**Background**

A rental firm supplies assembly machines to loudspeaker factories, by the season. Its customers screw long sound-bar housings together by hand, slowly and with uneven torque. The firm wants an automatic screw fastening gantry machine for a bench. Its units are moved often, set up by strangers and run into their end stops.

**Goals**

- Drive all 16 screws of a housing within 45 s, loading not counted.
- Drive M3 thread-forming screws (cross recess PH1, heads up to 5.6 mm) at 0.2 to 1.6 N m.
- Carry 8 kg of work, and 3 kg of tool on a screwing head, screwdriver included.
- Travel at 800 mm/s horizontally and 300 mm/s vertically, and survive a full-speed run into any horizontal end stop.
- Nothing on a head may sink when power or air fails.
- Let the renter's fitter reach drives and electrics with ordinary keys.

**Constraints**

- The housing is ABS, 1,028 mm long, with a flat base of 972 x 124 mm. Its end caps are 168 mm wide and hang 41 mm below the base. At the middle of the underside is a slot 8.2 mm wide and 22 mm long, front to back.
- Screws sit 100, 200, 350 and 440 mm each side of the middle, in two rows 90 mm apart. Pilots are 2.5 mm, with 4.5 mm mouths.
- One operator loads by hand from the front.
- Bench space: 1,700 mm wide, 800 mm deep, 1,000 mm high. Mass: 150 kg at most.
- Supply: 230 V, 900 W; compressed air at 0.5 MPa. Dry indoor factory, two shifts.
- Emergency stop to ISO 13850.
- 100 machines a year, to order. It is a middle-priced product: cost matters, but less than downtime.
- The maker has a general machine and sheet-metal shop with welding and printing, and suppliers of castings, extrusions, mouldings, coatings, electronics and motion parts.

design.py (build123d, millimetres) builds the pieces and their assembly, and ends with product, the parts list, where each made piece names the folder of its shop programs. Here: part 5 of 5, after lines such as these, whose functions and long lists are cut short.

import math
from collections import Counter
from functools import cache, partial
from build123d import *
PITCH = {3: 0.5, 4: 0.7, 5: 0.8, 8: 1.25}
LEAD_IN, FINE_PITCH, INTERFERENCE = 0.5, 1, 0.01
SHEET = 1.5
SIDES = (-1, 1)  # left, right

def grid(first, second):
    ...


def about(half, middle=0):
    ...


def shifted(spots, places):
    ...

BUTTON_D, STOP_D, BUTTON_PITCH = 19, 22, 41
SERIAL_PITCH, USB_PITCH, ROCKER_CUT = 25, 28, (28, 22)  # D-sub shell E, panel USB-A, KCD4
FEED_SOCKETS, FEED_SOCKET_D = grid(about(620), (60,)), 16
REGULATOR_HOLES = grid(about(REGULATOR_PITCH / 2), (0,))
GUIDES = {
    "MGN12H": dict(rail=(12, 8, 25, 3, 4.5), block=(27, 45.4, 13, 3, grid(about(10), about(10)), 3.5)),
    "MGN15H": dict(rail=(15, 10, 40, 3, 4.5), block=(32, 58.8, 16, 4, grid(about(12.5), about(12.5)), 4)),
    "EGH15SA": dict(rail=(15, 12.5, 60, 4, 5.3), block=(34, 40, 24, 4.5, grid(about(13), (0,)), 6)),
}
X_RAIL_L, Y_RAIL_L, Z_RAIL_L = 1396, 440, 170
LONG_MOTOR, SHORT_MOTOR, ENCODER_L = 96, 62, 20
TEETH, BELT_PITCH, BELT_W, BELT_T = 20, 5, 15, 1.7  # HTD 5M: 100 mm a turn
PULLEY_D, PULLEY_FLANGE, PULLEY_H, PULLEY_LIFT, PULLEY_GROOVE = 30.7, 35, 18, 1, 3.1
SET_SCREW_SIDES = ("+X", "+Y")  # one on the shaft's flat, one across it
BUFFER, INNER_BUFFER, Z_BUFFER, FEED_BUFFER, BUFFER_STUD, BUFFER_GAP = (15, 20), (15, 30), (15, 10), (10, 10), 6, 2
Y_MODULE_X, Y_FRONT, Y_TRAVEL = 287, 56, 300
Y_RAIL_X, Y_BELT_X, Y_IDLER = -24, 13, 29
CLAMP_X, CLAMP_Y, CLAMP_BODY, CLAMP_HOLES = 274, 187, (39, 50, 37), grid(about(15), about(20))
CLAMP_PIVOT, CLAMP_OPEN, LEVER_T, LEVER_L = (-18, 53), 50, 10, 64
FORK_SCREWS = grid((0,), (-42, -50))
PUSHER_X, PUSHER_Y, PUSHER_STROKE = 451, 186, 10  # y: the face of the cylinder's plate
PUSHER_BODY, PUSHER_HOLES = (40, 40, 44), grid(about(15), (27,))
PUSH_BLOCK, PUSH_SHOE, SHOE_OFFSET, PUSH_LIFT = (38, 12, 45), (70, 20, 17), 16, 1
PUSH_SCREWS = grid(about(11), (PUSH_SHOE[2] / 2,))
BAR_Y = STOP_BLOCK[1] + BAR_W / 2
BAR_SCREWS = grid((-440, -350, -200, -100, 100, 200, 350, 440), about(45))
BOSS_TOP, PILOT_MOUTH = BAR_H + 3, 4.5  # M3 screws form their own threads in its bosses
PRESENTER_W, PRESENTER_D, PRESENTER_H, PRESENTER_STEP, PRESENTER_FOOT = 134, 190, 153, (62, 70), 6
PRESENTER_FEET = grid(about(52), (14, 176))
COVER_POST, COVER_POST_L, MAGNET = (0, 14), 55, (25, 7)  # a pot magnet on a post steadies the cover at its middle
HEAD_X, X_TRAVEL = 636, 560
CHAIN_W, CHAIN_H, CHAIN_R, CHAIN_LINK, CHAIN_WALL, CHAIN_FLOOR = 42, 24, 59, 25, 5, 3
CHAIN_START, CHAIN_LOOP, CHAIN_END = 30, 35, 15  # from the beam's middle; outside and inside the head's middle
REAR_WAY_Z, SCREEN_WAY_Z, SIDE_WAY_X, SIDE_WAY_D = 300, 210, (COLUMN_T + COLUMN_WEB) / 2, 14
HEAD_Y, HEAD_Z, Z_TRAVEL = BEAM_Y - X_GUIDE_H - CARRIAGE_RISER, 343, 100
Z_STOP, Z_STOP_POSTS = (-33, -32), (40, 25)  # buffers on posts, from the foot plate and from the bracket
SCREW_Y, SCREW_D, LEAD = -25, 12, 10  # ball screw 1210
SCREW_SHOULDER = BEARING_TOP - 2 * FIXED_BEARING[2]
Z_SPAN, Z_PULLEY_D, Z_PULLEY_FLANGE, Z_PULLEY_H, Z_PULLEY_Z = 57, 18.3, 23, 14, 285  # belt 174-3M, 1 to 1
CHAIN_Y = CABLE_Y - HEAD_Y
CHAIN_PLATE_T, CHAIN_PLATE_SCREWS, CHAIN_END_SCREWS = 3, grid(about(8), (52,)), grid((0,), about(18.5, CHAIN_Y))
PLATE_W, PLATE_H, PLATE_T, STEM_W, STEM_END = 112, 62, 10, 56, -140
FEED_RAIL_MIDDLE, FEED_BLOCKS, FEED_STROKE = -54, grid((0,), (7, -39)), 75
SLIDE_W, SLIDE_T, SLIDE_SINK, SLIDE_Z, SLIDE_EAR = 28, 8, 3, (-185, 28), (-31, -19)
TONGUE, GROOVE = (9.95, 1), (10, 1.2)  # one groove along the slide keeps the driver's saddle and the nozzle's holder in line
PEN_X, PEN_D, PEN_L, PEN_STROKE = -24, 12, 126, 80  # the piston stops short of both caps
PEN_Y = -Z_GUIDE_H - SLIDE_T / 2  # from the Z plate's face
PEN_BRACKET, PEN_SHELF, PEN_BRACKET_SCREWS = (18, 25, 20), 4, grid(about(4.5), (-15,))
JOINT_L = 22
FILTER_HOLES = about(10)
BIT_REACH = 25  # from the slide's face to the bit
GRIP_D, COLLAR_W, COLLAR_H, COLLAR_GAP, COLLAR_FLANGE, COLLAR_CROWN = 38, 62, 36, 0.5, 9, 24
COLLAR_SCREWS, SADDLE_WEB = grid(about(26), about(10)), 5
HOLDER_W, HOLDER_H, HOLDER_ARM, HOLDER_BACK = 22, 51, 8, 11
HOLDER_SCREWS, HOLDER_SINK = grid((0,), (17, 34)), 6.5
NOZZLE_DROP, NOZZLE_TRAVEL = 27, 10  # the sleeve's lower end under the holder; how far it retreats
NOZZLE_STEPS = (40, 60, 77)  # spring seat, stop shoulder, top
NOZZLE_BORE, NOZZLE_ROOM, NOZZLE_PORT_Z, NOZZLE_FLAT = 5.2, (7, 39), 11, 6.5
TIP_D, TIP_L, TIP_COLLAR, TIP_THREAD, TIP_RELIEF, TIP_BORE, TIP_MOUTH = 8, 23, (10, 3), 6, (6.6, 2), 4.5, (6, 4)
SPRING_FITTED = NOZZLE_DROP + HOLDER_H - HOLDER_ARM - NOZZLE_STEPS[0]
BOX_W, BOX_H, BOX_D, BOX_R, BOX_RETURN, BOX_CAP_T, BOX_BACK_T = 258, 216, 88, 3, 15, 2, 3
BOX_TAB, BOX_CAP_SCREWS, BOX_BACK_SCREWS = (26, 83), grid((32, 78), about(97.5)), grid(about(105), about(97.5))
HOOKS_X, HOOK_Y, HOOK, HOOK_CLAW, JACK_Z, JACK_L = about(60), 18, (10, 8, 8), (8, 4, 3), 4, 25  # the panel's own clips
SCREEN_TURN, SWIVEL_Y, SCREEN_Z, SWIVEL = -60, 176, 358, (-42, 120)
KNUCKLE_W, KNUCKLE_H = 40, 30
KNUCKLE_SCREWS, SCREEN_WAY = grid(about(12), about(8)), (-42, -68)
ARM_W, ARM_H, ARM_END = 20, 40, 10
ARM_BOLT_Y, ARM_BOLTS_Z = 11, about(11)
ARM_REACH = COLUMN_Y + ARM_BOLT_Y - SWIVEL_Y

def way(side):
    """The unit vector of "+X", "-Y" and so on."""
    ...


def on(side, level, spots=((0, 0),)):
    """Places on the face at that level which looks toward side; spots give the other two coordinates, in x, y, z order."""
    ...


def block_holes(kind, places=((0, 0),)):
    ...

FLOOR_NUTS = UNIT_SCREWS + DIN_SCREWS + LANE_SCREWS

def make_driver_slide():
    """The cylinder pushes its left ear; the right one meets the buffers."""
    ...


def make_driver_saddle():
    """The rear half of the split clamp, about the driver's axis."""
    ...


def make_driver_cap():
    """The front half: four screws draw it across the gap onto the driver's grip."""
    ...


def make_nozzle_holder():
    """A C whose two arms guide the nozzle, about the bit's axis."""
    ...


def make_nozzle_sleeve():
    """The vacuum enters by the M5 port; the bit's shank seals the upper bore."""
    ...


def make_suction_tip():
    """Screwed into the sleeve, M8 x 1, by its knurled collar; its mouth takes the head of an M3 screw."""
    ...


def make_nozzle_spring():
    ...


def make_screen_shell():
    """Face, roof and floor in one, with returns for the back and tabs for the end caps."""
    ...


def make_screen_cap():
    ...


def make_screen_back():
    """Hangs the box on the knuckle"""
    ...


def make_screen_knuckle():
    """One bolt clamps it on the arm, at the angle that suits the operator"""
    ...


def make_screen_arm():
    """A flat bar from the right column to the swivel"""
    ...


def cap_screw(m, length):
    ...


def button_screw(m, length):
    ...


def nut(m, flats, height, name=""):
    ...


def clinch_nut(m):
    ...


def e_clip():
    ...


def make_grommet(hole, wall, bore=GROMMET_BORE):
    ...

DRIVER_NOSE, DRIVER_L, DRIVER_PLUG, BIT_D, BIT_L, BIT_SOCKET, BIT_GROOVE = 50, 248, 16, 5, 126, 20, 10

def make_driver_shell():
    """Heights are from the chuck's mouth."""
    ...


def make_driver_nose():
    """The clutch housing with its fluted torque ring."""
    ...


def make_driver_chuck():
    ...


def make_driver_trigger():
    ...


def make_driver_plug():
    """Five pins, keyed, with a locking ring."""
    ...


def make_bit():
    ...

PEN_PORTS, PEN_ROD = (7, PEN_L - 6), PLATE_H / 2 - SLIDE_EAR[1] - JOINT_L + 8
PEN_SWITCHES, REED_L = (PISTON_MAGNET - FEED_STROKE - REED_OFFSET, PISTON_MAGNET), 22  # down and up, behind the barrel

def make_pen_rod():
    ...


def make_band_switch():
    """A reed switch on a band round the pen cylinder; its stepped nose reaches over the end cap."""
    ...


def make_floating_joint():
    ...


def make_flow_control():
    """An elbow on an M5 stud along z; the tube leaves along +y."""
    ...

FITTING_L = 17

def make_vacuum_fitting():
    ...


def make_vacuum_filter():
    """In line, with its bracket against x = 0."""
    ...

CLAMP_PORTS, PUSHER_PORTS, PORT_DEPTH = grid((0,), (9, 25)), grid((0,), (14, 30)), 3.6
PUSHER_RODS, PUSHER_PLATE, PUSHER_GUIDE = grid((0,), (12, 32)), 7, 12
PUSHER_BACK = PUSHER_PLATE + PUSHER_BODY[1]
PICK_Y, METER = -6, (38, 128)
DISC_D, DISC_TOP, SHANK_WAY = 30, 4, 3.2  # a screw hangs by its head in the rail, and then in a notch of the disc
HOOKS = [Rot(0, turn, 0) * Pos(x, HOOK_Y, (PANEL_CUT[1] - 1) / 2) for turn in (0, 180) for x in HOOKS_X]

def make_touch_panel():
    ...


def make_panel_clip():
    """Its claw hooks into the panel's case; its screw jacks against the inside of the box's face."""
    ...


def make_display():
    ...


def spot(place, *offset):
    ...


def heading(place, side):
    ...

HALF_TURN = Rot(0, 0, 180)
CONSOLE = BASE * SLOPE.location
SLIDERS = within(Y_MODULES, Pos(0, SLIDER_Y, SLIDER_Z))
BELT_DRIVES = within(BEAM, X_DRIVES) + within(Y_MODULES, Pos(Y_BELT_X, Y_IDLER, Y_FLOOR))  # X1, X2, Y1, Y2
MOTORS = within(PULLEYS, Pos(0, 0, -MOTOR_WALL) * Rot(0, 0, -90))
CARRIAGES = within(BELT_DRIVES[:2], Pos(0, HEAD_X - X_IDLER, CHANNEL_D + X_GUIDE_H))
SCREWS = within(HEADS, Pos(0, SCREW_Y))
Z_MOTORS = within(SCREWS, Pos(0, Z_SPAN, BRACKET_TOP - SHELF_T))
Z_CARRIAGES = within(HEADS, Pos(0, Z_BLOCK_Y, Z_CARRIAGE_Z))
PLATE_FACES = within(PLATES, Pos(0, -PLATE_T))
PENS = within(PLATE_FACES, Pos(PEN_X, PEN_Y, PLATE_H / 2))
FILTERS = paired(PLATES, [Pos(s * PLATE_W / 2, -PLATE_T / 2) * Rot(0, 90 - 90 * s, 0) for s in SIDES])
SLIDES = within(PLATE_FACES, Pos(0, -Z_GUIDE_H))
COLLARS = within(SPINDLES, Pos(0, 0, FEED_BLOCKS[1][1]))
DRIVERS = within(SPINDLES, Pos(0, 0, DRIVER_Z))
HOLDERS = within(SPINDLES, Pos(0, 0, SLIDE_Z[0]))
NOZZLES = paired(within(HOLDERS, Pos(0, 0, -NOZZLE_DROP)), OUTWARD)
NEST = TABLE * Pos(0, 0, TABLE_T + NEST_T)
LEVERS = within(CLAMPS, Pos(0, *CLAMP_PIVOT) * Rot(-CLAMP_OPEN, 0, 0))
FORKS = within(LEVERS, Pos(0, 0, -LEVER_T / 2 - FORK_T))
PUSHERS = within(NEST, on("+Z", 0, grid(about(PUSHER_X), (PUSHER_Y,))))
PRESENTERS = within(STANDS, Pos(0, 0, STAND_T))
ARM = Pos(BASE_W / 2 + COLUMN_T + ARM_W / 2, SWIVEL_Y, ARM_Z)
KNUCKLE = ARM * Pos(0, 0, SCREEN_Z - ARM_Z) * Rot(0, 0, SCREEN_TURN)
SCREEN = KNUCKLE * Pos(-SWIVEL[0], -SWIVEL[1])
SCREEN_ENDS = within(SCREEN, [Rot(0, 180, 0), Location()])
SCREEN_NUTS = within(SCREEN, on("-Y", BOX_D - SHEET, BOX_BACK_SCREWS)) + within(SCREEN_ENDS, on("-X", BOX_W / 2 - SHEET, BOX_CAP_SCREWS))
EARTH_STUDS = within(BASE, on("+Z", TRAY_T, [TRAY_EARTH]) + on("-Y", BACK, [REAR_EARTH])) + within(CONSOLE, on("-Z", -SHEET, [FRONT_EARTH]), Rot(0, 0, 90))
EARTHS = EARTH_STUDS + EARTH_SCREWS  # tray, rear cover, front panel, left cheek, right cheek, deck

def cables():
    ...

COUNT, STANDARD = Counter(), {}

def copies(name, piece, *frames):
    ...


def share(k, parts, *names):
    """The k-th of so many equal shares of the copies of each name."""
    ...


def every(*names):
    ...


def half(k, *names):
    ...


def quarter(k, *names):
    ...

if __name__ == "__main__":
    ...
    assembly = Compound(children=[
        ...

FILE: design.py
        *copies("Feed cylinder rod", make_pen_rod(), PENS),  # Feed cylinder rod
        *copies("Feed reed switch", make_band_switch(), PENS, [Pos(0, 0, z) for z in PEN_SWITCHES]),  # Feed reed switch
        *copies("Cylinder nut", nut(8, 13, 4, "ISO4035 M8x1"), PENS, on("-Z", -PEN_SHELF)),  # Cylinder nut
        *copies("Rod nut", nut(4, 7, 2, "ISO4035 M4"), PLATE_FACES, Pos(PEN_X, PEN_Y, SLIDE_EAR[1] + JOINT_L)),  # Rod nut
        *copies("Floating joint", make_floating_joint(), PLATE_FACES, Pos(PEN_X, PEN_Y, SLIDE_EAR[1])),  # Floating joint
        *copies("Flow control", make_flow_control(), PENS, on("-X", -PEN_D / 2, grid((0,), PEN_PORTS)), HALF_TURN),  # Flow control
        *copies("Vacuum filter", make_vacuum_filter(), FILTERS),  # Vacuum filter
        *copies("Filter screw", cap_screw(3, 10), FILTERS, on("+X", 3, grid((0,), FILTER_HOLES))),  # Filter screw
        *copies("Driver slide", make_driver_slide(), SLIDES),  # Driver slide
        *copies("Slide screw", cap_screw(3, 8), SLIDES, on("-Y", SLIDE_SINK - SLIDE_T, block_holes("MGN12H", FEED_BLOCKS[:1]))),  # Slide screw
        *copies("Driver saddle", make_driver_saddle(), COLLARS),  # Driver saddle
        *copies("Saddle screw", button_screw(3, 16), COLLARS, on("-Y", BIT_REACH - SADDLE_WEB, block_holes("MGN12H"))),  # Saddle screw
        *copies("Driver cap", make_driver_cap(), COLLARS),  # Driver cap
        *copies("Driver cap screw", cap_screw(4, 16), COLLARS, on("-Y", 1 - COLLAR_FLANGE, COLLAR_SCREWS)),  # Driver cap screw
        *copies("Screwdriver", make_driver_shell(), DRIVERS),  # Screwdriver
        *copies("Screwdriver nose", make_driver_nose(), DRIVERS),  # Screwdriver nose
        *copies("Screwdriver chuck", make_driver_chuck(), DRIVERS),  # Screwdriver chuck
        *copies("Screwdriver trigger", make_driver_trigger(), DRIVERS),  # Screwdriver trigger
        *copies("Screwdriver plug", make_driver_plug(), DRIVERS, Pos(0, 0, DRIVER_L)),  # Screwdriver plug
        *copies("Bit", make_bit(), DRIVERS, Pos(0, 0, BIT_SOCKET)),  # Bit
        *copies("Nozzle holder", make_nozzle_holder(), HOLDERS),  # Nozzle holder
        *copies("Holder screw", cap_screw(4, 12), HOLDERS, on("-Y", BIT_REACH - HOLDER_BACK + HOLDER_SINK, HOLDER_SCREWS)),  # Holder screw
        *copies("Nozzle sleeve", make_nozzle_sleeve(), NOZZLES),  # Nozzle sleeve
        *copies("Suction tip", make_suction_tip(), NOZZLES),  # Suction tip
        *copies("Nozzle spring", make_nozzle_spring(), NOZZLES, Pos(0, 0, NOZZLE_STEPS[0])),  # Nozzle spring
        *copies("Nozzle clip", e_clip(), HOLDERS, Pos(0, 0, HOLDER_ARM) * Rot(0, 0, 90)),  # Nozzle clip
        *copies("Vacuum fitting", make_vacuum_fitting(), NOZZLES, on("+X", NOZZLE_FLAT, [(0, NOZZLE_PORT_Z)])),  # Vacuum fitting

        ARM * make_screen_arm(),  # Screen arm-1
        *copies("Arm bolt", cap_screw(8, 35), ARM, on("+X", ARM_W / 2, grid((ARM_REACH,), ARM_BOLTS_Z))),  # Arm bolt
        KNUCKLE * make_screen_knuckle(),  # Screen knuckle-1
        *copies("Swivel bolt", cap_screw(8, 45), KNUCKLE, on("+Z", KNUCKLE_H / 2)),  # Swivel bolt
        *copies("Knuckle screw", cap_screw(5, 12), KNUCKLE, on("-Y", BOX_D - SWIVEL[1], KNUCKLE_SCREWS)),  # Knuckle screw
        SCREEN * make_screen_shell(),  # Screen shell-1
        *copies("Screen nut", clinch_nut(3), SCREEN_NUTS),  # Screen nut
        SCREEN * Pos(0, BOX_D) * make_screen_back(),  # Screen back-1
        *copies("Screen back screw", button_screw(3, 6), SCREEN, on("+Y", BOX_D + BOX_BACK_T, BOX_BACK_SCREWS)),  # Screen back screw
        *copies("Screen cap", make_screen_cap(), SCREEN_ENDS, Pos(BOX_W / 2, 0)),  # Screen cap
        *copies("Screen cap screw", button_screw(3, 6), SCREEN_ENDS, on("+X", BOX_W / 2 + BOX_CAP_T, BOX_CAP_SCREWS)),  # Screen cap screw
        *copies("Screen grommet", make_grommet(SIDE_WAY_D, BOX_BACK_T), SCREEN, on("+Y", BOX_D, [SCREEN_WAY])),  # Screen grommet
        SCREEN * make_touch_panel(),  # Touch panel-1
        SCREEN * make_display(),  # Touch panel display-1
        *copies("Panel clip", make_panel_clip(), SCREEN, HOOKS),  # Panel clip
        *copies("Panel clip screw", cap_screw(4, JACK_L), SCREEN, HOOKS, on("+Y", SHEET + JACK_L - HOOK_Y, [(0, JACK_Z)])),  # Panel clip screw
    ])

    # ============================================================ Pieces
    WHITE, GREY, BLUE, BRIGHT = "#f1efec paint", "#c9c7bd paint", "#4a7fdc anodised aluminium", "#e2e0dc anodised aluminium"
    BROWN, BLACK, STEEL = "#c75b2a plastic", "black plastic", "steel"

    def made(material, finish, *names):
        return {name: {"folder": name.lower().replace(" ", "_"), "material": material, "finish": finish} for name in names}

    def bought(name, **parts):
        """One unit: for each of its pieces the finish, the material, the grams and any threads."""
        return {piece.replace("_", " "): {"bought": name, "finish": finish, "material": material, "grams": grams, "threads": sum(threads, [])}
                for piece, (finish, material, grams, *threads) in parts.items()}

    def threads(places, m, depth, male=False, pitch=None):
        return [{"male": male, "d": m, "pitch": pitch or PITCH[m], "from": tuple(place.position), "to": tuple((place * Pos(0, 0, -depth)).position)} for place in places]

    def stud(m, length, pitch=None):
        return threads(on("+Z", 0), m, length, True, pitch)

    def guide(kind, length, rail, rail_grams, carriage, grams):
        _, _, top, _, holes, depth = GUIDES[kind]["block"]
        return bought(f"linear guide {kind}, rail {length} mm", **{
            rail: (STEEL, "steel", rail_grams), carriage: (STEEL, "steel", grams, threads(on("+Z", top, holes), GUIDES[kind]["rail"][3], depth))})

    def alike(name, names, *part):
        """One bought part that goes by several names."""
        return bought(name, **dict.fromkeys(names, part))

    def hex_post(name, length):
        return alike(f"hexagon spacer M4 x {length}, male and female", [name], "zinc steel", "steel", round(0.3 * length),
                     stud(4, BUFFER_STUD), threads(on("+Z", length), 4, BUFFER_STUD + 2))

    def buffers(size, grams, *names):
        """Polyurethane bonded to steel; "rubber" is the nearest material"""
        return alike("polyurethane buffer {} x {}, 90 Shore A, on a steel stud M4".format(*size), names, "black rubber", "rubber", grams, stud(4, BUFFER_STUD))

    pieces = {
        **STANDARD,
        **made("steel DC01", WHITE, "Tray", "Front panel", "Rear cover", "Column cover", "Beam cover", "Screen cap"),
        **made("steel DC01", GREY, "Screen shell", "Screen back"),
        **made("stainless steel 304", "stainless steel", "Deck skin", "Middle lid", "Side lid", "Home flag", "X flag", "Nozzle spring"),
        **made("stainless steel 303", "stainless steel", "Nozzle sleeve", "Suction tip", "Idler sleeve", "Idler collar", "Floating bush"),
        **made("mild steel S235", "zinc steel", "Motor yoke"),
        **made("aluminium 5052-H32", BRIGHT, "Y cover", "Z cover", "Motor hood", "Chain plate", "Bearing cap"),
        **made("aluminium 6063-T6", BRIGHT, "Beam", "Y profile", "Z profile"),
        **made("aluminium 6061-T6", WHITE, "Left cheek", "Right cheek", "Left column", "Right column", "Screen arm"),
        **made("aluminium 6061-T6", BRIGHT, "Deck", "Deck post", "Console rib", "Presenter stand", "Belt clamp", "Grip spacer", "Sensor post", "Y slider", "Table",
               "Clamp fork", "X carriage", "Z bracket", "Screen knuckle", "Anvil", "X stop", "Tension bar"),
        **made("aluminium 6061-T6", "black anodised aluminium", "Z carriage"),
        **made("aluminium 6061-T6", BLUE, "Y end plate", "Y rear plate", "Z foot plate", "Z top plate", "Z plate", "Cylinder bracket", "Driver slide", "Driver saddle",
               "Driver cap", "Nozzle holder", "Feed stop"),
        **made("phenolic laminate", BROWN, "Nest plate", "Front stop", "Pusher upright", "Pusher shoe"),
        **made("phenolic laminate", "#9a6a48 plastic", "Clamp pad"),
        **made("FR4", "green plastic", "Output board"),
        **guide("EGH15SA", X_RAIL_L, "X rail", 1750, "X block", 90),
        **guide("MGN15H", Y_RAIL_L, "Y rail", 455, "Y block", 92),
        **guide("MGN12H", Z_RAIL_L, "Z rail", 110, "Z block", 54),
        **guide("MGN12H", Z_RAIL_L, "Feed rail", 110, "Feed block", 54),
        **bought("closed-loop stepper motor NEMA 23, 2.2 N m, 48 V 4 A, with 1000-line encoder",
                 Axis_motor=("black paint", "steel", 900), Axis_motor_rotor=(STEEL, "steel", 350)),
        **bought("closed-loop stepper motor NEMA 23, 0.6 N m, 48 V 3 A, with 1000-line encoder",
                 Z_motor=("black paint", "steel", 440), Z_motor_rotor=(STEEL, "steel", 150)),
        **bought("timing pulley HTD 5M, 20 teeth, bore 8",
                 Drive_pulley=("aluminium", "aluminium", 30, *(threads(on(side, PULLEY_D / 2 - 2, [(0, PULLEY_H / 2)]), 4, 10) for side in SET_SCREW_SIDES))),
        **bought("toothed idler pulley HTD 5M, 20 teeth, bore 22", Idler=("aluminium", "aluminium", 16)),
        **alike("timing pulley HTD 3M, 20 teeth, bore 8", ("Z motor pulley", "Z driven pulley"), "aluminium", "aluminium", 8,
                threads(on("+X", Z_PULLEY_D / 2 - 1, [(0, Z_PULLEY_H / 2)]), 3, 4.7)),
        **bought("timing belt HTD 1400-5M-15, steel cords", X_belt=("black rubber", "rubber", 85)),
        **bought("timing belt HTD 1050-5M-15, steel cords", Y_belt=("black rubber", "rubber", 64)),
        **bought("timing belt HTD 174-3M-9", Z_belt=("black rubber", "rubber", 4)),
        **bought("ball screw SFU1210, 12 mm, lead 10", Ball_screw=(STEEL, "steel", 240, threads(on("+Z", Z_PULLEY_Z), 10, 7, True, FINE_PITCH)), Ball_nut=(STEEL, "steel", 150)),
        **bought("spring-applied brake 0.3 N m, 24 V 5 W", Z_brake=("blackened steel", "steel", 110), Z_brake_disc=(STEEL, "steel", 9)),
        **buffers(BUFFER, 7, "Outer buffer", "Y buffer"),
        **buffers(INNER_BUFFER, 9, "Inner buffer"),
        **buffers(Z_BUFFER, 5, "Z buffer"),
        **buffers(FEED_BUFFER, 3, "Feed buffer"),
        **hex_post("Lower stop post", Z_STOP_POSTS[0]),
        **hex_post("Upper stop post", Z_STOP_POSTS[1]),
        **hex_post("Cover post", COVER_POST_L),
        **bought("ferrite pot magnet 25 x 7 on a stud M4, 40 N", Cover_magnet=("zinc steel", "ferrite magnet", 19, stud(4, BUFFER_STUD))),
        **bought("tapered locating pin, head 8, shank 6, hardened", Locating_pin=(STEEL, "steel", 5)),
        **bought("P-clip 14 mm, for M4", Hose_clip=(BLACK, "PA6", 1)),
        **bought("mushroom knob 20 mm, M4", Lid_knob=("stainless steel", "stainless steel", 15, threads(on("-Z", 0), 4, 8))),
        **bought("spacer sleeve 10 x 3.5, for M4", Console_spacer=("aluminium", "aluminium", 0.6)),
        "Idler circlip": {"bought": "circlip DIN 472, 22 x 1", "finish": "blackened steel", "material": "spring steel", "grams": 1, "flexible": True},
        **bought("fork light barrier, home switch, 24 V", Home_sensor=(BLACK, "PC", 5)),
        **bought("drag chain 18 x 32, R 59", Drag_chain_run=(BLACK, "PA6", 290),
                 Drag_chain_loop=(BLACK, "PA6", 100, threads(on("+Z", 2 * CHAIN_R + CHAIN_H, shifted(CHAIN_END_SCREWS, [(-CHAIN_LOOP, -CHAIN_Y)])), 3, 8))),
        **bought("keyed connector for 8 wires and 3 air tubes", Head_connector=(BLACK, "PA6", 40)),
        **bought("electric screwdriver, brushless gear motor 30 V 60 W, clutch 0.2 to 1.6 N m, 1000 rpm", Screwdriver=("#f58a26 plastic", "ABS", 500),
                 Screwdriver_nose=(BLACK, "steel", 150), Screwdriver_chuck=(STEEL, "steel", 35), Screwdriver_trigger=(BLACK, "ABS", 6), Screwdriver_plug=(BLACK, "PA6", 12)),
        **bought("cross bit PH1, 5 mm half-moon shank, hardened", Bit=(STEEL, "steel", 15)),
        **bought("pneumatic pen cylinder, bore 10, stroke 80, 5 bar, with two reed switches", Feed_reed_switch=(BLACK, "PA6", 3),
                 Feed_cylinder=("stainless steel", "stainless steel", 36, stud(8, 8, FINE_PITCH), threads(on("-X", -PEN_D / 2, grid((0,), PEN_PORTS)), 5, 3.6)),
                 Feed_cylinder_rod=("chrome", "stainless steel", 14, threads(on("-Z", -PEN_ROD), 4, 12, True))),
        **bought("floating joint M4", Floating_joint=("zinc steel", "steel", 10, stud(4, 8), threads(on("+Z", JOINT_L), 4, 10))),
        **alike("flow control elbow M5 for 4 mm tube", ("Flow control", "Fixture flow control"), "white plastic", "brass", 6, stud(5, 3)),
        **bought("push-in fitting M5 for 6 mm tube", Vacuum_fitting=("nickel", "brass", 4, stud(5, 3))),
        **bought("in-line vacuum filter for 6 mm tube, with bracket", Vacuum_filter=("white plastic", "PC", 25)),
        **bought("pneumatic lever clamp cylinder, bore 25, 5 bar, with reed switch", Clamp_reed_switch=(BLACK, "PA6", 1),
                 Clamp_cylinder=(BRIGHT, "aluminium", 210, threads(on("+Y", CLAMP_BODY[1] / 2, CLAMP_PORTS), 5, PORT_DEPTH)),
                 Clamp_lever=("zinc steel", "steel", 60, threads(on("+Z", LEVER_T / 2, FORK_SCREWS), 4, LEVER_T))),
        **bought("pneumatic twin-rod cylinder, 2 x bore 16, stroke 15, 5 bar, with reed switch", Pusher_reed_switch=(BLACK, "PA6", 1),
                 Pusher_cylinder=(BRIGHT, "aluminium", 160, threads(on("+Y", PUSHER_BACK, PUSHER_PORTS), 5, PORT_DEPTH)),
                 Pusher_rods=("zinc steel", "steel", 70, threads(on("-Y", 0, shifted(PUSH_SCREWS, [(0, PUSH_LIFT)])), 4, PUSHER_PLATE))),
        **bought("rotary screw presenter for M3, 24 V 12 W", Presenter=(WHITE, "steel", 2800, threads(on("-Z", 0, PRESENTER_FEET), 4, 10)),
                 Presenter_separator=("#6b675c paint", "steel", 100), Presenter_disc=(STEEL, "steel", 17), Presenter_counter=("#b4b8c0 plastic", "ABS", 20)),
        "Sound bar": {"bought": "loudspeaker housing, the work", "finish": BLACK, "material": "ABS", "grams": 1900, "prop": True},
        **bought("rubber machine foot on a steel stud M8", Foot=("black rubber", "rubber", 25, threads(on("+Z", 16), 8, 16, True))),
        **bought("rubber grommet for a 20 mm hole", Grommet=("black rubber", "rubber", 1)),
        **bought("rubber membrane grommet for a 20 mm hole", Lead_grommet=("black rubber", "rubber", 2)),
        **bought("rubber grommet for a 16 mm hole", Hood_grommet=("black rubber", "rubber", 1)),
        **bought("rubber grommet for a 14 mm hole", Screen_grommet=("black rubber", "rubber", 1)),
        **bought("push-in rubber grommet for a 14 mm hole", Column_grommet=("black rubber", "rubber", 1)),
        **bought("toothed lock washer for M4", Toothed_lock_washer=("zinc steel", "spring steel", 0.2)),
        **bought("stainless push button switch 19 mm, 24 V", Push_button=("stainless steel", "stainless steel", 20, stud(BUTTON_D, 14, FINE_PITCH))),
        **bought("emergency stop switch 22 mm, two break contacts", Emergency_stop=("#f5a623 plastic", "PA6", 40, stud(STOP_D, 14, FINE_PITCH)),
                 Emergency_stop_button=("#d8222e plastic", "PA6", 10)),
        **bought("panel buzzer 22 mm, 24 V", Buzzer=("#7a1418 plastic", "PA6", 15, stud(STOP_D, 16, FINE_PITCH))),
        **bought("keyed socket GX16, 4 pins, with its plug", Presenter_socket=("nickel", "zinc", 25, stud(FEED_SOCKET_D, 16, FINE_PITCH))),
        **bought("panel nut M19 x 1", Button_nut=("nickel", "brass", 3, threads(on("-Z", 0), BUTTON_D, 3, pitch=FINE_PITCH))),
        **bought("panel nut M22 x 1", Panel_nut=(BLACK, "PA6", 2, threads(on("-Z", 0), STOP_D, 4, pitch=FINE_PITCH))),
        **bought("panel nut M16 x 1", Socket_nut=("nickel", "brass", 3, threads(on("-Z", 0), FEED_SOCKET_D, 3, pitch=FINE_PITCH))),
        **bought("two-pole rocker switch KCD4, 250 V 16 A", Mains_switch=(BLACK, "PA6", 14), Mains_switch_rocker=("#d8141e plastic", "PC", 3)),
        **bought("panel socket D-sub 9", Serial_socket=("#6f8fb8 plastic", "steel", 10, threads(on("+Z", 0, grid(about(SERIAL_PITCH / 2), (0,))), 3, 5))),
        **bought("panel socket USB-A", USB_socket=("nickel", "steel", 10, threads(on("+Z", 0, grid(about(USB_PITCH / 2), (0,))), 3, 5))),
        **bought("mains inlet IEC C14 with fuse, 250 V 6.3 A", Mains_inlet=(BLACK, "PA6", 25)),
        **bought("fan 80 mm, 24 V 2 W", Fan=(BLACK, "PBT-GF30", 80)),
        **bought("air filter regulator with gauge, 5 bar", Filter_regulator=("dark grey paint", "aluminium", 180, threads(on("-Y", 0, REGULATOR_HOLES), 4, 9))),
        **bought("soft-start and dump valve 3/2, solenoid 24 V 2 W", Dump_valve=("dark grey paint", "aluminium", 220, threads(on("-Y", 0, REGULATOR_HOLES), 4, 9))),
        **bought("miniature air regulator with reverse flow, 0.5 to 5 bar", Feed_regulator=(BLACK, "PBT-GF30", 50, threads(on("+Z", 8), STOP_D, 8, True, FINE_PITCH))),
        **bought("closed-loop stepper driver 48 V 6 A", Stepper_driver=("black paint", "aluminium", 280)),
        **bought("six-axis motion controller 24 V 10 W", Motion_controller=("dark grey paint", "steel", 700)),
        **bought("enclosed power supply 230 V to 48 V 600 W", Motor_power_supply=("aluminium", "aluminium", 1000)),
        **bought("enclosed power supply 230 V to 24 V 150 W", Logic_power_supply=("aluminium", "aluminium", 480)),
        **bought("screwdriver power supply 230 V to 30 V 70 W, with start and clutch signals", Screwdriver_power_supply=(BLACK, "ABS V0", 350)),
        **bought("valve island, four 5/2 solenoid valves 24 V 2.5 W, with pressure switch", Valve_island=("aluminium", "aluminium", 750)),
        **bought("vacuum ejector with solenoid valve 24 V 1 W and vacuum switch", Vacuum_ejector=("light grey plastic", "PBT-GF30", 90)),
        **bought("slotted wiring duct 80 x 20", Wiring_duct=("grey plastic", "PVC", 350)),
        **bought("top-hat strip TS35 x 7.5", DIN_strip=("zinc steel", "steel", 60)),
        **bought("two-channel safety relay 24 V, three instant and three delayed contacts", Safety_relay=("yellow plastic", "PA6", 300)),
        **bought("four-pole contactor 230 V 20 A with mirror contact, coil 24 V", Contactor=("light grey plastic", "PA6", 200)),
        **bought("finger-safe terminal blocks, 12 ways, 20 A", Terminal_strip=("grey plastic", "PA6", 100)),
        **bought("fused terminal blocks, 10 ways, 5 x 20", Fuse_block=("grey plastic", "PA6", 190)),
        **bought("earth ring terminal M4", Earth_lug=("brass", "brass", 2)),
        **bought("touch panel 7 inch, 24 V 8 W", Touch_panel=(BLACK, "ABS", 480), Touch_panel_display=("#4c5b70 plastic", "glass", 80)),
        **bought("hook clip M4 for panel mounting", Panel_clip=("zinc steel", "steel", 5, threads(on("+Y", HOOK[1] / 2, [(0, JACK_Z)]), 4, HOOK[1]))),
    }
    pieces["Suction tip"]["threads"] = threads(on("+Z", TIP_THREAD), TIP_D, TIP_THREAD - TIP_RELIEF[1], True, FINE_PITCH)
    pieces["Nozzle sleeve"]["threads"] = threads(on("-Z", 0), TIP_D, TIP_THREAD + 1.5, pitch=FINE_PITCH)
    pieces["Console stud"]["finish"] = WHITE  # their flush heads are painted over

    # ============================================================ Bodies, joints and drives
    def slide(name, fixed, moving, place, axis, travel):
        return {"name": name, "type": "slide", "on": fixed, "moves": moving, "at": spot(place), "axis": axis, "range": [0, travel]}

    def hinge(name, fixed, place):
        """A body of the same name turns all round about the place's z."""
        return {"name": name, "type": "hinge", "on": fixed, "moves": name, "at": spot(place), "axis": heading(place, "+Z")}

    UP, DOWN, FRONT, BEHIND = way("+Z"), way("-Z"), way("-Y"), way("+Y")
    DEGREES_PER_MM = 360 / (TEETH * BELT_PITCH)
    BELT_DRIVE = {"rated": 80, "peak": 138, "speed": 800}  # 2.2 N m on a pitch radius of 15.9
    bodies = {"frame": [], "table": [
        *every("Y block", "Y slider", "Y block screw", "Y grip screw", "Table", "Table screw", "Nest plate", "Nest dowel", "Nest screw", "Front stop",
               "Front stop screw", "Clamp cylinder", "Cylinder screw", "Pusher cylinder", "Sound bar", "Y buffer", "Wave washer", "Floating bush", "Bush screw",
               "Locating pin", "Clamp reed switch", "Pusher reed switch", "Fixture flow control"),
        *half(1, "Belt clamp"), *half(0, "Home flag", "Flag screw", "Hose clip", "Hose clip screw")]}
    # The controller drives Y1 and Y2 in step, since one table spans them: two axes are one joint with two drives
    # X, Y and Z have the controller's ranges; a buffer stands a little beyond each end
    joints = [slide("y", "frame", "table", SLIDERS[0] * Pos(Y_RAIL_X, 0), BEHIND, Y_TRAVEL)]
    joins = [["Sound bar-1", "Nest plate-1", "rests"], ["Mains switch-1", "Tray-1", "snap"], ["Touch panel display-1", "Touch panel-1", "glue"]]
    # Self-clinching nuts, studs and standoffs hold by the sheet that flows into their undercut
    joins += [[name, "Tray-1", "press"] for name in every("Standoff", "Tray nut")]
    joins += [[name, "Rear cover-1", "press"] for name in every("Inlet nut")] + [[name, "Screen shell-1", "press"] for name in every("Screen nut")]
    joins += [[*pair, "press"] for pair in zip(every("Earth stud"), every("Tray", "Rear cover", "Front panel"))]
    joins += [[name, "Touch panel-1", "clamp"] for name in every("Panel clip")] + [[name, "Table-1", "press"] for name in every("Nest dowel")]
    joins += [[name, "Front panel-1", "press"] for name in every("Console stud")] + [["Locating pin-1", "Nest plate-1", "press"], ["Beam cover-1", "Cover magnet-1", "magnet"]]
    joins += [[name, "Deck-1", "press"] for name in every("Module dowel")] + [[name, "Beam-1", "press"] for name in every("Beam dowel")]
    joins += [[name, "DIN strip-1", "snap"] for name in every("Contactor", "Terminal strip")] + [[name, "DIN strip-2", "snap"] for name in every("Safety relay", "Fuse block")]
    joins += [[name, f"{side} column-1", "press"] for name, side in zip(every("Column grommet"), ("Left", "Right", "Right"))]
    stops, couples, drives, springs, tools = [], [], [], [], [{"on": "Nest plate-1", "at": spot(NEST, 0, BAR_Y, 0), "payload_kg": 8}]

    for k, (axis, joint) in enumerate([("x1", "x1"), ("x2", "x2"), ("y1", "y"), ("y2", "y")]):
        n, belt = k + 1, f"{axis[0].upper()} belt-{axis[1]}"
        bodies[f"{axis} motor"] = quarter(k, "Axis motor rotor", "Drive pulley", "Drive pulley set screw")
        bodies[f"{axis} idler"] = quarter(k, "Idler", "Idler bearing outer", "Idler circlip")
        joints += [hinge(f"{axis} motor", "frame", MOTORS[k]), hinge(f"{axis} idler", "frame", BELT_DRIVES[k] * Pos(0, 0, PULLEY_H / 2))]
        # The idler's bore is a light bearing fit; its lip and circlip keep the rings in
        joins += [[name, f"Idler-{n}", "press"] for name in quarter(k, "Idler bearing outer")] + [[*quarter(k, "Idler circlip", "Idler"), "snap"]]
        couples += [{"follows": f"{axis} motor", "drive": joint, "ratio": DEGREES_PER_MM, "between": [f"Drive pulley-{n}", f"Belt clamp-{2 * n - 1}"], "belt": belt},
                    {"follows": f"{axis} idler", "drive": f"{axis} motor", "between": [f"Idler-{n}", f"Drive pulley-{n}"], "belt": belt}]
        drives.append({"joint": joint, "by": quarter(k, "Axis motor", "Axis motor rotor"), **BELT_DRIVE})

    for k, s in enumerate(SIDES):
        n = k + 1
        head, ram, feed = f"head {n}", f"z slide {n}", f"driver {n}"
        bodies[head] = half(
            k, "X block", "X carriage", "X block screw", "Grip spacer", "X grip screw", "X flag", "X flag screw", "Drag chain loop", "Z profile", "Z profile dowel",
            "Z profile screw", "Z rail", "Z rail screw", "Z buffer", "Z bracket", "Z bracket screw", "Fixed bearing outer", "Bearing cap", "Bearing cap screw",
            "Z foot plate", "Foot plate screw", "Loose bearing outer", "Z brake", "Brake screw", "Z motor", "Z motor screw", "Z belt", "Z sensor screw", "Z top plate",
            "Top plate screw", "Z cover", "Z cover screw", "Motor hood", "Hood grommet", "Hood screw", "Chain plate", "Chain plate screw", "Head connector",
            "Connector screw", "Z motor nut", "Lower stop post", "Upper stop post") + quarter(k, "Belt clamp") + share(k, 10, "Anvil", "Anvil screw") + share(4 + k, 6, "Sensor post", "Home sensor")
        bodies[f"z{n} screw"] = half(k, "Ball screw", "Fixed bearing inner", "Loose bearing inner", "Lock nut", "Z brake disc", "Z driven pulley", "Z driven pulley set screw")
        bodies[f"z{n} motor"] = half(k, "Z motor rotor", "Z motor pulley", "Z motor pulley set screw")
        bodies[ram] = half(
            k, "Z block", "Z carriage", "Z block screw", "Ball nut", "Flange screw", "Z plate", "Z plate screw", "Feed rail", "Feed rail screw", "Cylinder bracket",
            "Cylinder bracket screw", "Feed cylinder", "Cylinder nut", "Flow control", "Vacuum filter", "Filter screw", "Feed stop", "Feed stop screw", "Feed buffer",
            "Feed reed switch") + quarter(2 + k, "Home flag", "Flag screw")
        bodies[feed] = half(
            k, "Feed block", "Feed cylinder rod", "Rod nut", "Floating joint", "Driver slide", "Slide screw", "Driver saddle", "Saddle screw", "Driver cap", "Driver cap screw",
            "Screwdriver", "Screwdriver nose", "Screwdriver trigger", "Screwdriver plug", "Nozzle holder", "Holder screw", "Nozzle spring")
        bodies[f"spindle {n}"] = half(k, "Screwdriver chuck", "Bit")
        bodies[f"nozzle {n}"] = half(k, "Nozzle sleeve", "Suction tip", "Nozzle clip", "Vacuum fitting")
        bodies[f"clamp {n}"] = half(k, "Clamp lever", "Clamp fork", "Fork screw", "Clamp pad", "Pad screw")
        bodies[f"pusher {n}"] = half(k, "Pusher rods", "Pusher upright", "Pusher shoe", "Shoe screw")
        joints += [
            slide(f"x{n}", "frame", head, CARRIAGES[k], (-s, 0, 0), X_TRAVEL),
            slide(f"z{n}", head, ram, Z_CARRIAGES[k], DOWN, Z_TRAVEL),
            hinge(f"z{n} screw", head, SCREWS[k] * Pos(0, 0, SCREW_SHOULDER)),
            hinge(f"z{n} motor", head, Z_MOTORS[k]),
            slide(f"feed {n}", ram, feed, SLIDES[k], DOWN, FEED_STROKE),
            hinge(f"spindle {n}", feed, DRIVERS[k]),
            slide(f"nozzle {n}", feed, f"nozzle {n}", HOLDERS[k], UP, NOZZLE_TRAVEL),  # it can also swivel as far as its hose lets it
            # Clamp and pusher end on the work; their cylinders would go on a little in an empty nest
            {"name": f"clamp {n}", "type": "hinge", "on": "table", "moves": f"clamp {n}", "at": spot(LEVERS[k]), "axis": way("+X"), "range": [0, CLAMP_OPEN]},
            slide(f"pusher {n}", "table", f"pusher {n}", PUSHERS[k] * Pos(0, PUSHER_PLATE, PUSHER_BODY[2] / 2), FRONT, PUSHER_STROKE),
        ]
        stops += [{"joint": f"nozzle {n}", "at": 0, "between": half(k, "Nozzle clip", "Nozzle holder")},
                  {"joint": f"nozzle {n}", "at": NOZZLE_TRAVEL, "between": half(k, "Nozzle sleeve", "Nozzle holder")}]
        stops += [{"joint": f"feed {n}", "at": end, "between": [f"Driver slide-{n}", buffer]} for end, buffer in zip((FEED_STROKE, 0), half(k, "Feed buffer"))]
        joins += [[name, f"{('Left', 'Right')[k]} cheek-1", "press"] for name in half(k, "Column dowel", "Cheek dowel")]
        joins += [[name, f"X carriage-{n}", "press"] for name in half(k, "Z profile dowel")]
        joins += [[*half(k, "Screwdriver", "Driver cap"), "clamp"], [*half(k, "Bit", "Screwdriver chuck"), "snap"], [*half(k, "Loose bearing inner", "Ball screw"), "press"]]
        couples += [{"follows": f"z{n} screw", "drive": f"z{n}", "ratio": 360 / LEAD, "between": half(k, "Ball screw", "Ball nut"), "unit": True},
                    {"follows": f"z{n} motor", "drive": f"z{n} screw", "between": half(k, "Z motor pulley", "Z driven pulley"), "belt": f"Z belt-{n}"}]
        springs.append({"copy": f"Nozzle spring-{n}", "from": [f"nozzle {n}", spot(NOZZLES[k], 0, 0, NOZZLE_STEPS[0])],
                        "to": [feed, spot(NOZZLES[k], 0, 0, NOZZLE_STEPS[0] + SPRING_FITTED)]})
        drives += [
            {"joint": f"z{n}", "by": half(k, "Z motor", "Z motor rotor"), "rated": 180, "peak": 330, "speed": 300, "brake": True},
            {"joint": f"feed {n}", "by": half(k, "Feed cylinder", "Feed cylinder rod"), "rated": 33, "peak": 39, "speed": 300},
            {"joint": f"spindle {n}", "by": half(k, "Screwdriver nose", "Screwdriver chuck"), "rated": 0.5, "peak": 1.6, "speed": 6000},
            {"joint": f"clamp {n}", "by": half(k, "Clamp cylinder", "Clamp lever"), "rated": 2.5, "peak": 3, "speed": 180},
            {"joint": f"pusher {n}", "by": half(k, "Pusher cylinder", "Pusher rods"), "rated": 150, "peak": 200, "speed": 100},
        ]
        tools += [{"on": f"Z plate-{n}", "at": spot(PLATE_FACES[k], 0, 0, STEM_END), "payload_kg": 3},
                  {"on": f"Bit-{n}", "at": spot(DRIVERS[k], 0, 0, BIT_SOCKET - BIT_L), "payload_kg": 0.01}]

    # ============================================================ Order of assembly
    # Medium thread lock goes on the set screws, the lock nuts, the motors' and idlers' screws and all that ride on an axis, but not into plastics.
    # Each rail is pressed against its shoulder while its screws are tightened.
    # An X or Y belt is looped over its pulley and the loose idler, which is then drawn to its place and screwed down. The tension screw sets 70 N a strand.
    def put(names, side=None, travel=60):
        return {"put": names, "from": side, "travel": travel} if side else {"put": names}

    def in_turn(names, side, travel=60):
        """Pieces that touch each other go in one by one."""
        return [put([name], side, travel) for name in names]

    def each(pick, side, *names, travel=60):
        """A step for each name, all from one side."""
        return [put(pick(name), side, travel) for name in names]

    def aside(name, steps, side, travel=60):
        """Built on the bench, then put in as one."""
        return [{"group": name, "steps": steps}, put([f"@{name}"], side, travel)]

    def belt_drive(k):
        """Motor, idler and belt of X1, X2, Y1 or Y2."""
        axis, out, pick = "XY"[k // 2], heading(BELT_DRIVES[k], "+Z"), partial(quarter, k)
        bearings = list(zip(pick("Idler bearing inner"), pick("Idler bearing outer")))
        back = heading(BELT_DRIVES[k], "-Z")
        set_screws = [put([name], heading(BELT_DRIVES[k], side)) for name, side in zip(pick("Drive pulley set screw"), SET_SCREW_SIDES)]
        motor = aside(f"motor {k + 1}", [put(pick("Axis motor", "Axis motor rotor")), put(pick("Drive pulley"), out), *set_screws], back, 100)
        idler = aside(f"idler {k + 1}", [put(pick("Idler")), *(put(pair, out) for pair in bearings), put(pick("Idler circlip"), out), put(pick("Idler sleeve"), back)], out)
        return motor, [*idler, {"put": half(k % 2, f"{axis} belt"), "in_place": "wound"}, put(pick("Idler collar"), out), put(half(k % 2, f"{axis} idler screw"), out)]

    def y_module(k):
        pick, (motor, idler) = partial(half, k), belt_drive(2 + k)

        def anvils(name):
            """The first fifth of them belongs to the X axes."""
            return share(1 + 2 * k, 5, name) + share(2 + 2 * k, 5, name)
        return [
            *aside(f"y module {k + 1}", [
                put(pick("Y profile")), *each(pick, UP, "Y rail", "Y rail screw"), *in_turn(pick("Y block")[::-1], FRONT, 200),
                put(anvils("Anvil"), UP), put(anvils("Anvil screw"), DOWN),
                *motor, *each(pick, UP, "Tension bar", "Tension bar screw", "Y motor screw"), put(pick("Y motor nut"), DOWN, 100),
                put(pick("Y end plate"), FRONT), put(quarter(2 * k, "Y end screw"), FRONT),
                put(pick("Y rear plate"), BEHIND), put(quarter(2 * k + 1, "Y end screw"), BEHIND)], UP, 120),
            put(pick("Y profile screw"), UP), *idler, put(quarter(2 + k, "Tension screw"), BEHIND),
            *aside(f"y slider {k + 1}", [put(pick("Y slider")), put(quarter(2 + k, "Belt clamp"), DOWN), put(pick("Y grip screw"), UP),
                                         *(put([name], side) for name, side in zip(pick("Y buffer"), (FRONT, FRONT, BEHIND, BEHIND)))], UP),
            *each(pick, UP, "Y block screw", "Y cover", "Y cover screw"),
        ]

    def x_carriage(k):
        pick, (motor, idler) = partial(half, k), belt_drive(k)
        blocks = pick("X block")
        return [
            *motor, put(pick("Motor yoke"), FRONT), put(pick("X motor screw"), BEHIND, 110), *idler,
            *aside(f"x stop {k + 1}", [put(pick("X stop")), put(pick("Inner buffer"), (SIDES[k], 0, 0))], FRONT), put(pick("X stop screw"), FRONT),
            put(blocks[::2], (SIDES[k], 0, 0), 140), put(blocks[1::2], (SIDES[k], 0, 0), 140),
            *aside(f"x carriage {k + 1}", [put(pick("X carriage")), put(pick("Z profile dowel"), FRONT), put(pick("Grip spacer"), BEHIND),
                                           put(quarter(k, "Belt clamp"), BEHIND), put(pick("X grip screw"), FRONT),
                                           put(share(k, 10, "Anvil"), BEHIND), put(share(k, 10, "Anvil screw"), FRONT)], FRONT, 80),
            put(pick("X block screw"), FRONT),
        ]

    def z_module(k):
        pick = partial(half, k)
        return [
            *aside(f"z profile {k + 1}", [put(pick("Z profile")), *each(pick, FRONT, "Z rail", "Z rail screw"), put(pick("Z block"), UP, 160)], FRONT, 100),
            put(pick("Z profile screw"), FRONT, 80), put(pick("X flag"), (-SIDES[k], 0, 0)), put(pick("X flag screw"), BEHIND),
            *aside(f"z screw {k + 1}", [put(pick("Ball screw", "Ball nut")), put(pick("Z carriage"), DOWN, 240), put(pick("Flange screw"), UP, 100),
                                        *each(partial(quarter, 2 + k), UP, "Home flag", "Flag screw", travel=100)], FRONT, 80),
            put(pick("Z block screw"), FRONT),
            *aside(f"z bracket {k + 1}", [put(pick("Z bracket")), *(put(pair, UP) for pair in zip(pick("Fixed bearing inner"), pick("Fixed bearing outer"))),
                                          *each(partial(share, 4 + k, 6), DOWN, "Sensor post", "Home sensor"), put(pick("Z sensor screw"), DOWN),
                                          put(pick("Upper stop post"), DOWN), put(pick("Z buffer")[1:], DOWN)], UP, 100),
            put(pick("Z bracket screw"), BEHIND, 100),
            *each(pick, UP, "Lock nut", "Bearing cap", "Bearing cap screw", "Z driven pulley"), put(pick("Z driven pulley set screw"), way("+X"), 15),
            *aside(f"z foot {k + 1}", [put(pick("Z foot plate")), put(pick("Loose bearing inner", "Loose bearing outer"), UP), put(pick("Z brake", "Z brake disc"), UP),
                                       put(pick("Brake screw"), UP), put(pick("Lower stop post"), UP), put(pick("Z buffer")[:1], UP)], DOWN),
            put(pick("Foot plate screw"), DOWN),
            {"put": pick("Z motor", "Z motor rotor"), "path": [(0, 0, -25), (0, 140, 0)]},
            *each(pick, UP, "Z motor pulley"), put(pick("Z motor pulley set screw"), way("+X")), {"put": pick("Z belt"), "in_place": "wound"},
            put(pick("Z motor screw"), UP), {"put": pick("Z motor nut"), "path": [(0, 0, -SHORT_MOTOR), (0, 100, 0)]},
            *each(pick, UP, "Z top plate", "Top plate screw", "Head connector", "Connector screw"),
            *each(pick, BEHIND, "Motor hood", "Hood screw", "Hood grommet", travel=100), *each(pick, FRONT, "Z cover", "Z cover screw"),
            put(pick("Drag chain run", "Drag chain loop"), BEHIND), *each(pick, UP, "Chain foot screw", "Chain plate", "Chain plate screw"),
        ]

    def driver_slide(k):
        pick, out = partial(half, k), (SIDES[k], 0, 0)
        return [
            *aside(f"z plate {k + 1}", [put(pick("Z plate")), *each(pick, FRONT, "Feed rail", "Feed rail screw"), *in_turn(pick("Feed block")[::-1], UP, 110),
                                        *each(pick, FRONT, "Cylinder bracket", "Cylinder bracket screw"), put(pick("Feed cylinder", "Feed cylinder rod", "Feed reed switch"), UP),
                                        put(pick("Feed stop"), FRONT), put(pick("Feed stop screw"), BEHIND),
                                        *(put([name], side, 20) for name, side in zip(pick("Feed buffer"), (UP, DOWN))),
                                        *each(pick, DOWN, "Cylinder nut", "Rod nut", "Floating joint")], FRONT),
            put(pick("Z plate screw"), FRONT),
            {"group": f"driver slide {k + 1}", "steps": [
                put(pick("Driver slide")), *each(pick, FRONT, "Nozzle holder", "Holder screw", "Nozzle spring"),
                put(pick("Nozzle sleeve"), DOWN), put(pick("Nozzle clip"), FRONT), put(pick("Vacuum fitting"), out)]},
            {"put": [f"@driver slide {k + 1}"], "path": [(0, 0, -10), (0, -80, 0)]},  # the floating joint's stud swivels, and is turned into the ear
            *each(pick, FRONT, "Slide screw", "Driver saddle", "Saddle screw"),
            put(pick("Flow control"), way("-X"), 30), *each(pick, out, "Vacuum filter", "Filter screw"),
            put(pick("Screwdriver", "Screwdriver nose", "Screwdriver chuck", "Screwdriver trigger", "Screwdriver plug"), FRONT),
            *each(pick, FRONT, "Driver cap", "Driver cap screw"), put(pick("Bit"), DOWN, 115), put(pick("Suction tip"), DOWN),
        ]

    def sensors(k, side):
        """Those of the X axes (0) or the Y axes (1)."""
        return [*each(partial(share, k, 3), side, "Sensor post", "Home sensor"), put(half(k, "Sensor screw"), side)]

    def earth(k):
        """Lug, washer and nut or screw of one earth point, and its stud if it has one."""
        out, studs = heading(EARTHS[k], "+Z"), len(EARTH_STUDS)
        stack = [put([f"{name}-{k + 1}"], out, 30) for name in ("Earth lug", "Toothed lock washer")]
        if k < studs:
            return [put([f"Earth stud-{k + 1}"], heading(EARTHS[k], "-Z")), *stack, put([f"Earth nut-{k + 1}"], out, 30)]
        return [*stack, put([f"Earth screw-{k + 1 - studs}"], out, 30)]

    def into_box(names, *moves):
        """By the open back of the screen's box."""
        return {"put": names, "path": [*map(tuple, moves), tuple(100 * Vector(heading(SCREEN, "+Y")))]}

    OUT, IN = heading(CONSOLE, "+Z"), heading(CONSOLE, "-Z")
    order = [
        put(every("Tray")), put(every("Standoff") + every("Tray nut")[:len(FLOOR_NUTS)], DOWN), put(every("Tray nut")[len(FLOOR_NUTS):], FRONT), *earth(0),
        put(every("Left cheek", "Right cheek", "Deck post"), UP, 130), put(every("Tray screw", "Foot"), DOWN), put(every("Cheek dowel"), UP), *earth(3), *earth(4),
        put(every("Serial socket", "USB socket"), BEHIND), put(every("Port screw"), FRONT), put(every("Mains switch", "Mains switch rocker"), FRONT),
        put(every("Stepper driver", "Motion controller", "Motor power supply", "Logic power supply", "Screwdriver power supply", "Valve island", "Vacuum ejector",
                  "Wiring duct", "Output board", "DIN strip"), UP, 130),
        put(every("Unit screw", "Duct screw", "DIN screw", "Board screw"), UP, 130), put(every("Safety relay", "Contactor", "Terminal strip", "Fuse block"), UP, 130),
        *aside("deck", [put(every("Deck")), put(every("Console rib"), DOWN), put(every("Rib screw", "Module dowel"), UP), *earth(5)], UP), put(every("Deck screw"), UP),
        *aside("console", [put(every("Front panel")), *earth(2), put(every("Push button"), OUT), put(every("Emergency stop", "Emergency stop button"), OUT),
                           put([*every("Button nut"), "Panel nut-1"], IN), put(every("Console stud"), FRONT), put(every("Console spacer"), BEHIND)], FRONT, 100),
        *({"put": every(name), "path": [(0, 90, 0), (0, 0, 80)]} for name in ("Console washer", "Console nut")),
        put(every("Deck skin"), UP), *aside("middle lid", [put(every("Middle lid")), put(every("Lid knob"), UP), put(every("Knob screw"), DOWN)], UP),
        *each(every, UP, "Side lid", "Skin screw", "Lead grommet"), put(every("Grommet")[:-1], UP), *each(partial(half, 1), UP, "Hose clip", "Hose clip screw"),
        *y_module(0), *y_module(1), *sensors(1, UP),
        *(put(half(k, "Column dowel"), (s, 0, 0)) for k, s in enumerate(SIDES)),
        put(["Left column-1"], way("-X")), put(half(0, "Column bolt"), way("-X")), put(half(0, "Outer buffer"), way("+X")),
        *aside("beam", [put(every("Beam")), *(put(half(k, "Beam dowel"), (s, 0, 0)) for k, s in enumerate(SIDES)), *each(every, FRONT, "X rail", "X rail screw", "Cover post"),
                        *x_carriage(0), *x_carriage(1), put(every("Cover magnet"), FRONT)], way("+X")),
        put(half(0, "Beam bolt"), way("-X")),
        *aside("right column", [put(["Right column-1"]), put(half(1, "Outer buffer"), way("-X"))], way("+X")),
        *each(partial(half, 1), way("+X"), "Column bolt", "Beam bolt"), *(put(quarter(k, "Tension screw"), (s, 0, 0)) for k, s in enumerate(SIDES)),
        *each(every, FRONT, "Beam cover", "Beam cover screw"), put(every("Column grommet")[:2], BEHIND), put(every("Column grommet")[2:], FRONT),
        *sensors(0, DOWN), *z_module(0), *z_module(1), *driver_slide(0), *driver_slide(1),
        *aside("table", [put(every("Table")), put(every("Nest dowel"), UP), *each(partial(half, 0), DOWN, "Home flag", "Flag screw")], UP),
        *each(every, UP, "Table screw", "Wave washer", "Floating bush", "Bush screw"),
        *aside("nest", [put(every("Nest plate")), put(every("Locating pin"), UP), *each(partial(half, 0), DOWN, "Hose clip", "Hose clip screw")], UP),
        *each(every, UP, "Nest screw", "Front stop", "Front stop screw"),
        *(step for k in range(2) for step in [
            *aside(f"pusher {k + 1}", [put(half(k, "Pusher cylinder", "Pusher rods", "Pusher reed switch")),
                                       *each(partial(half, k), FRONT, "Pusher upright", "Pusher shoe", "Shoe screw")], UP),
            put(half(k, "Clamp cylinder", "Clamp lever", "Clamp reed switch"), UP)]),
        put(every("Cylinder screw"), UP), put(every("Fixture flow control"), BEHIND),
        *(step for k in range(2) for step in [
            *each(partial(half, k), heading(FORKS[k], "-Z"), "Clamp fork", "Fork screw", "Clamp pad", travel=30), put(half(k, "Pad screw"), heading(FORKS[k], "+Z")),
            {"group": f"presenter {k + 1}", "steps": [put(half(k, "Presenter stand")), put(half(k, "Presenter", "Presenter separator", "Presenter disc", "Presenter counter"), UP),
                                                      put(half(k, "Presenter foot screw"), DOWN)]},
            {"put": [f"@presenter {k + 1}"], "path": [(0, 0, 4), (0, 340, 0)]},
            *each(partial(half, k), UP, "Stand washer", "Stand screw"), *each(partial(half, k), (SIDES[k], 0, 0), "Column cover", "Column cover screw")]),
        *each(every, way("+X"), "Screen arm", "Arm bolt"),
        *aside("screen", [
            put(every("Screen shell")),
            *(into_box([name], 5 * Vector(heading(place, "+Z")), (0, 0, math.copysign(20, SCREEN_Z - place.position.Z))) for name, place in zip(every("Screen nut"), SCREEN_NUTS)),
            put(every("Touch panel", "Touch panel display"), heading(SCREEN, "-Y")),
            *(into_box(half(k, "Panel clip"), (0, 0, -5 * s)) for k, s in enumerate(SIDES)),
            put(every("Panel clip screw"), heading(SCREEN, "+Y"), 100),
            *aside("screen back", [put(every("Screen back")), put(every("Screen knuckle", "Screen grommet"), heading(SCREEN, "+Y")),
                                   put(every("Knuckle screw"), heading(SCREEN, "-Y"))], heading(SCREEN, "+Y")),
            put(every("Screen back screw"), heading(SCREEN, "+Y")),
            *(step for k, side in enumerate(("-X", "+X")) for step in each(partial(half, k), heading(SCREEN, side), "Screen cap", "Screen cap screw"))], FRONT, 150),
        put(every("Swivel bolt"), UP),
        *aside("rear cover", [
            put(every("Rear cover")), put(every("Inlet nut"), FRONT), *earth(1),
            put([*every("Mains inlet", "Presenter socket", "Buzzer", "Filter regulator"), every("Grommet")[-1]], BEHIND), put(every("Dump valve"), BEHIND),
            put([*every("Fan", "Socket nut", "Regulator screw", "Feed regulator"), "Panel nut-2"], FRONT),
            put(every("Inlet screw", "Fan screw") + half(1, "Panel nut"), BEHIND), put(every("Fan nut"), FRONT)], BEHIND),
        put(every("Rear cover screw"), BEHIND),
        {"put": every("Sound bar"), "path": [(0, 0, 20), (0, -220, 0)]},
    ]

    # ============================================================ Two screws with each head: clamp, pick, place, drive, and back
    # The feed slides go from stop to stop, and Z follows the screw in. A screw that stands proud lifts the slide off its lower reed switch.
    # X and Y move only while both upper reed switches and the four of the fixture are made. The controller keeps the heads 300 apart, for their cable loops.
    def both(seconds, others=(), **moves):
        move = {f"{name}{' ' * (len(name) > 1)}{n}": value for name, value in moves.items() for n in (1, 2)}
        return {"move": {**move, **dict(others)}, "seconds": seconds}

    tip = Vector(spot(NOZZLES[1], 0, 0, -TIP_L))
    pick = Vector(spot(PRESENTERS[1], 0, PICK_Y, PRESENTER_STEP[1] + DISC_TOP + 0.5))
    front_row = Vector(spot(NEST, 0, BAR_Y + BAR_SCREWS[0][1], BOSS_TOP))
    touch = tip.Z - FEED_STROKE - front_row.Z
    START, PRESS = 7, 4  # the screw stands so far out of the nozzle; the nozzle retreats so far as the head seats
    show = [both(0.4, clamp=CLAMP_OPEN, pusher=PUSHER_STROKE), both(0.2, x=tip.X - pick.X)]
    for done, (left, right) in enumerate(((100, 350), (350, 100))):
        show += [
            both(0.4, z=tip.Z - pick.Z), both(0.4, z=0),
            both(1, {"y": tip.Y - front_row.Y, "x1": tip.X - left, "x2": tip.X - right}),
            both(0.4, z=touch - START, feed=FEED_STROKE),
            both(0.4, z=touch, spindle=-1440 - 2160 * done), both(0.2, z=touch + PRESS, nozzle=PRESS, spindle=-2160 * (done + 1)),
            both(0.1, z=touch, nozzle=0), both(0.4, z=0, feed=0),
            both(1, x=tip.X - pick.X),
        ]
    show += [both(0.6, {"y": 0}, x=0), both(0.4, clamp=0, pusher=0)]

    tongue_datums = [(TONGUE[0] / 2 + 3, BIT_REACH, 3), (TONGUE[0] / 2, BIT_REACH + TONGUE[1] / 2, 3)]
    product = {
        "name": "Six-axis twin-head screw fastening gantry robot",
        "yearly": 100,
        "pieces": pieces,
        "bodies": bodies,
        "joins": joins,
        "joints": joints,
        "stops": stops,
        "couples": couples,
        "springs": springs,
        "drives": drives,
        "tools": tools,
        # 230 V, 4 A: inlet with its fuse, two-pole mains switch, terminal strip; earth goes first to its own stud in the tray,
        #   and from the strip to the rear cover, the front panel, both cheeks, the deck and all four power supplies.
        # 24 V, 6.5 A, from the logic supply to the fuse block: 2 A for the safety relay with contactors and dump valve, 2 A for the output board (four cylinder
        #   valves, two ejectors, two Z brakes), 0.5 A for the fan, and 2.5 A for the controller with touch panel, buzzer, presenters, sensors and buttons.
        # 48 V, 12.5 A, from the motor supply through both contactors to the fuse block: 6.3 A for each of six stepper drivers. One 6 mm cable takes each
        #   motor's four cores of 0.75 mm2 (4 A peak) and its encoder; step, direction and alarm run from each driver to the controller.
        # 30 V, 2.3 A, from two supplies behind the contactors: the screwdrivers; start and clutch signals go to the controller.
        # Six home sensors, eight reed switches, nine buttons, two presenters, two vacuum switches and the pressure switch each have a lead to an input of the controller.
        # The emergency stop opens both channels of the safety relay (stop category 1). At once the drivers brake all axes. After 0.1 s two contactors in series cut
        #   the 48 V and the mains of the three power-side supplies, the Z brakes close, and the dump valve vents all cylinders. No cylinder valve changes over.
        "cables": cables(),
        "order": order,
        "show": show,
        "carries": [{"on": ["Nest plate-1"], "newtons": 80}],
        # The bit has 0.1 a side in the sleeve, so the bores that carry driver and nozzle are held to their backs and tongues
        "tolerances": {
            "Driver saddle": {"datums": tongue_datums, "features": [{"at": (0, GRIP_D / 2, 0), "position": 0.05}]},
            "Nozzle holder": {"datums": tongue_datums, "features": [{"at": (0, 0, z), "size": "H7", "position": 0.05} for z in (HOLDER_ARM / 2, HOLDER_H - HOLDER_ARM / 2)]},
        },
        "spec": {
            "grams": 130000,
            "volts": 230,
            "watts": 900,
            # The 0.6 bar is a vacuum, from each nozzle's mouth to its hose
            "flows": [{"of": "air", "bar": 0.6, "in": spot(nozzle, 0, 0, 1 - TIP_L), "out": spot(nozzle, NOZZLE_FLAT + FITTING_L - 1, 0, NOZZLE_PORT_Z)} for nozzle in NOZZLES],
        },
    }
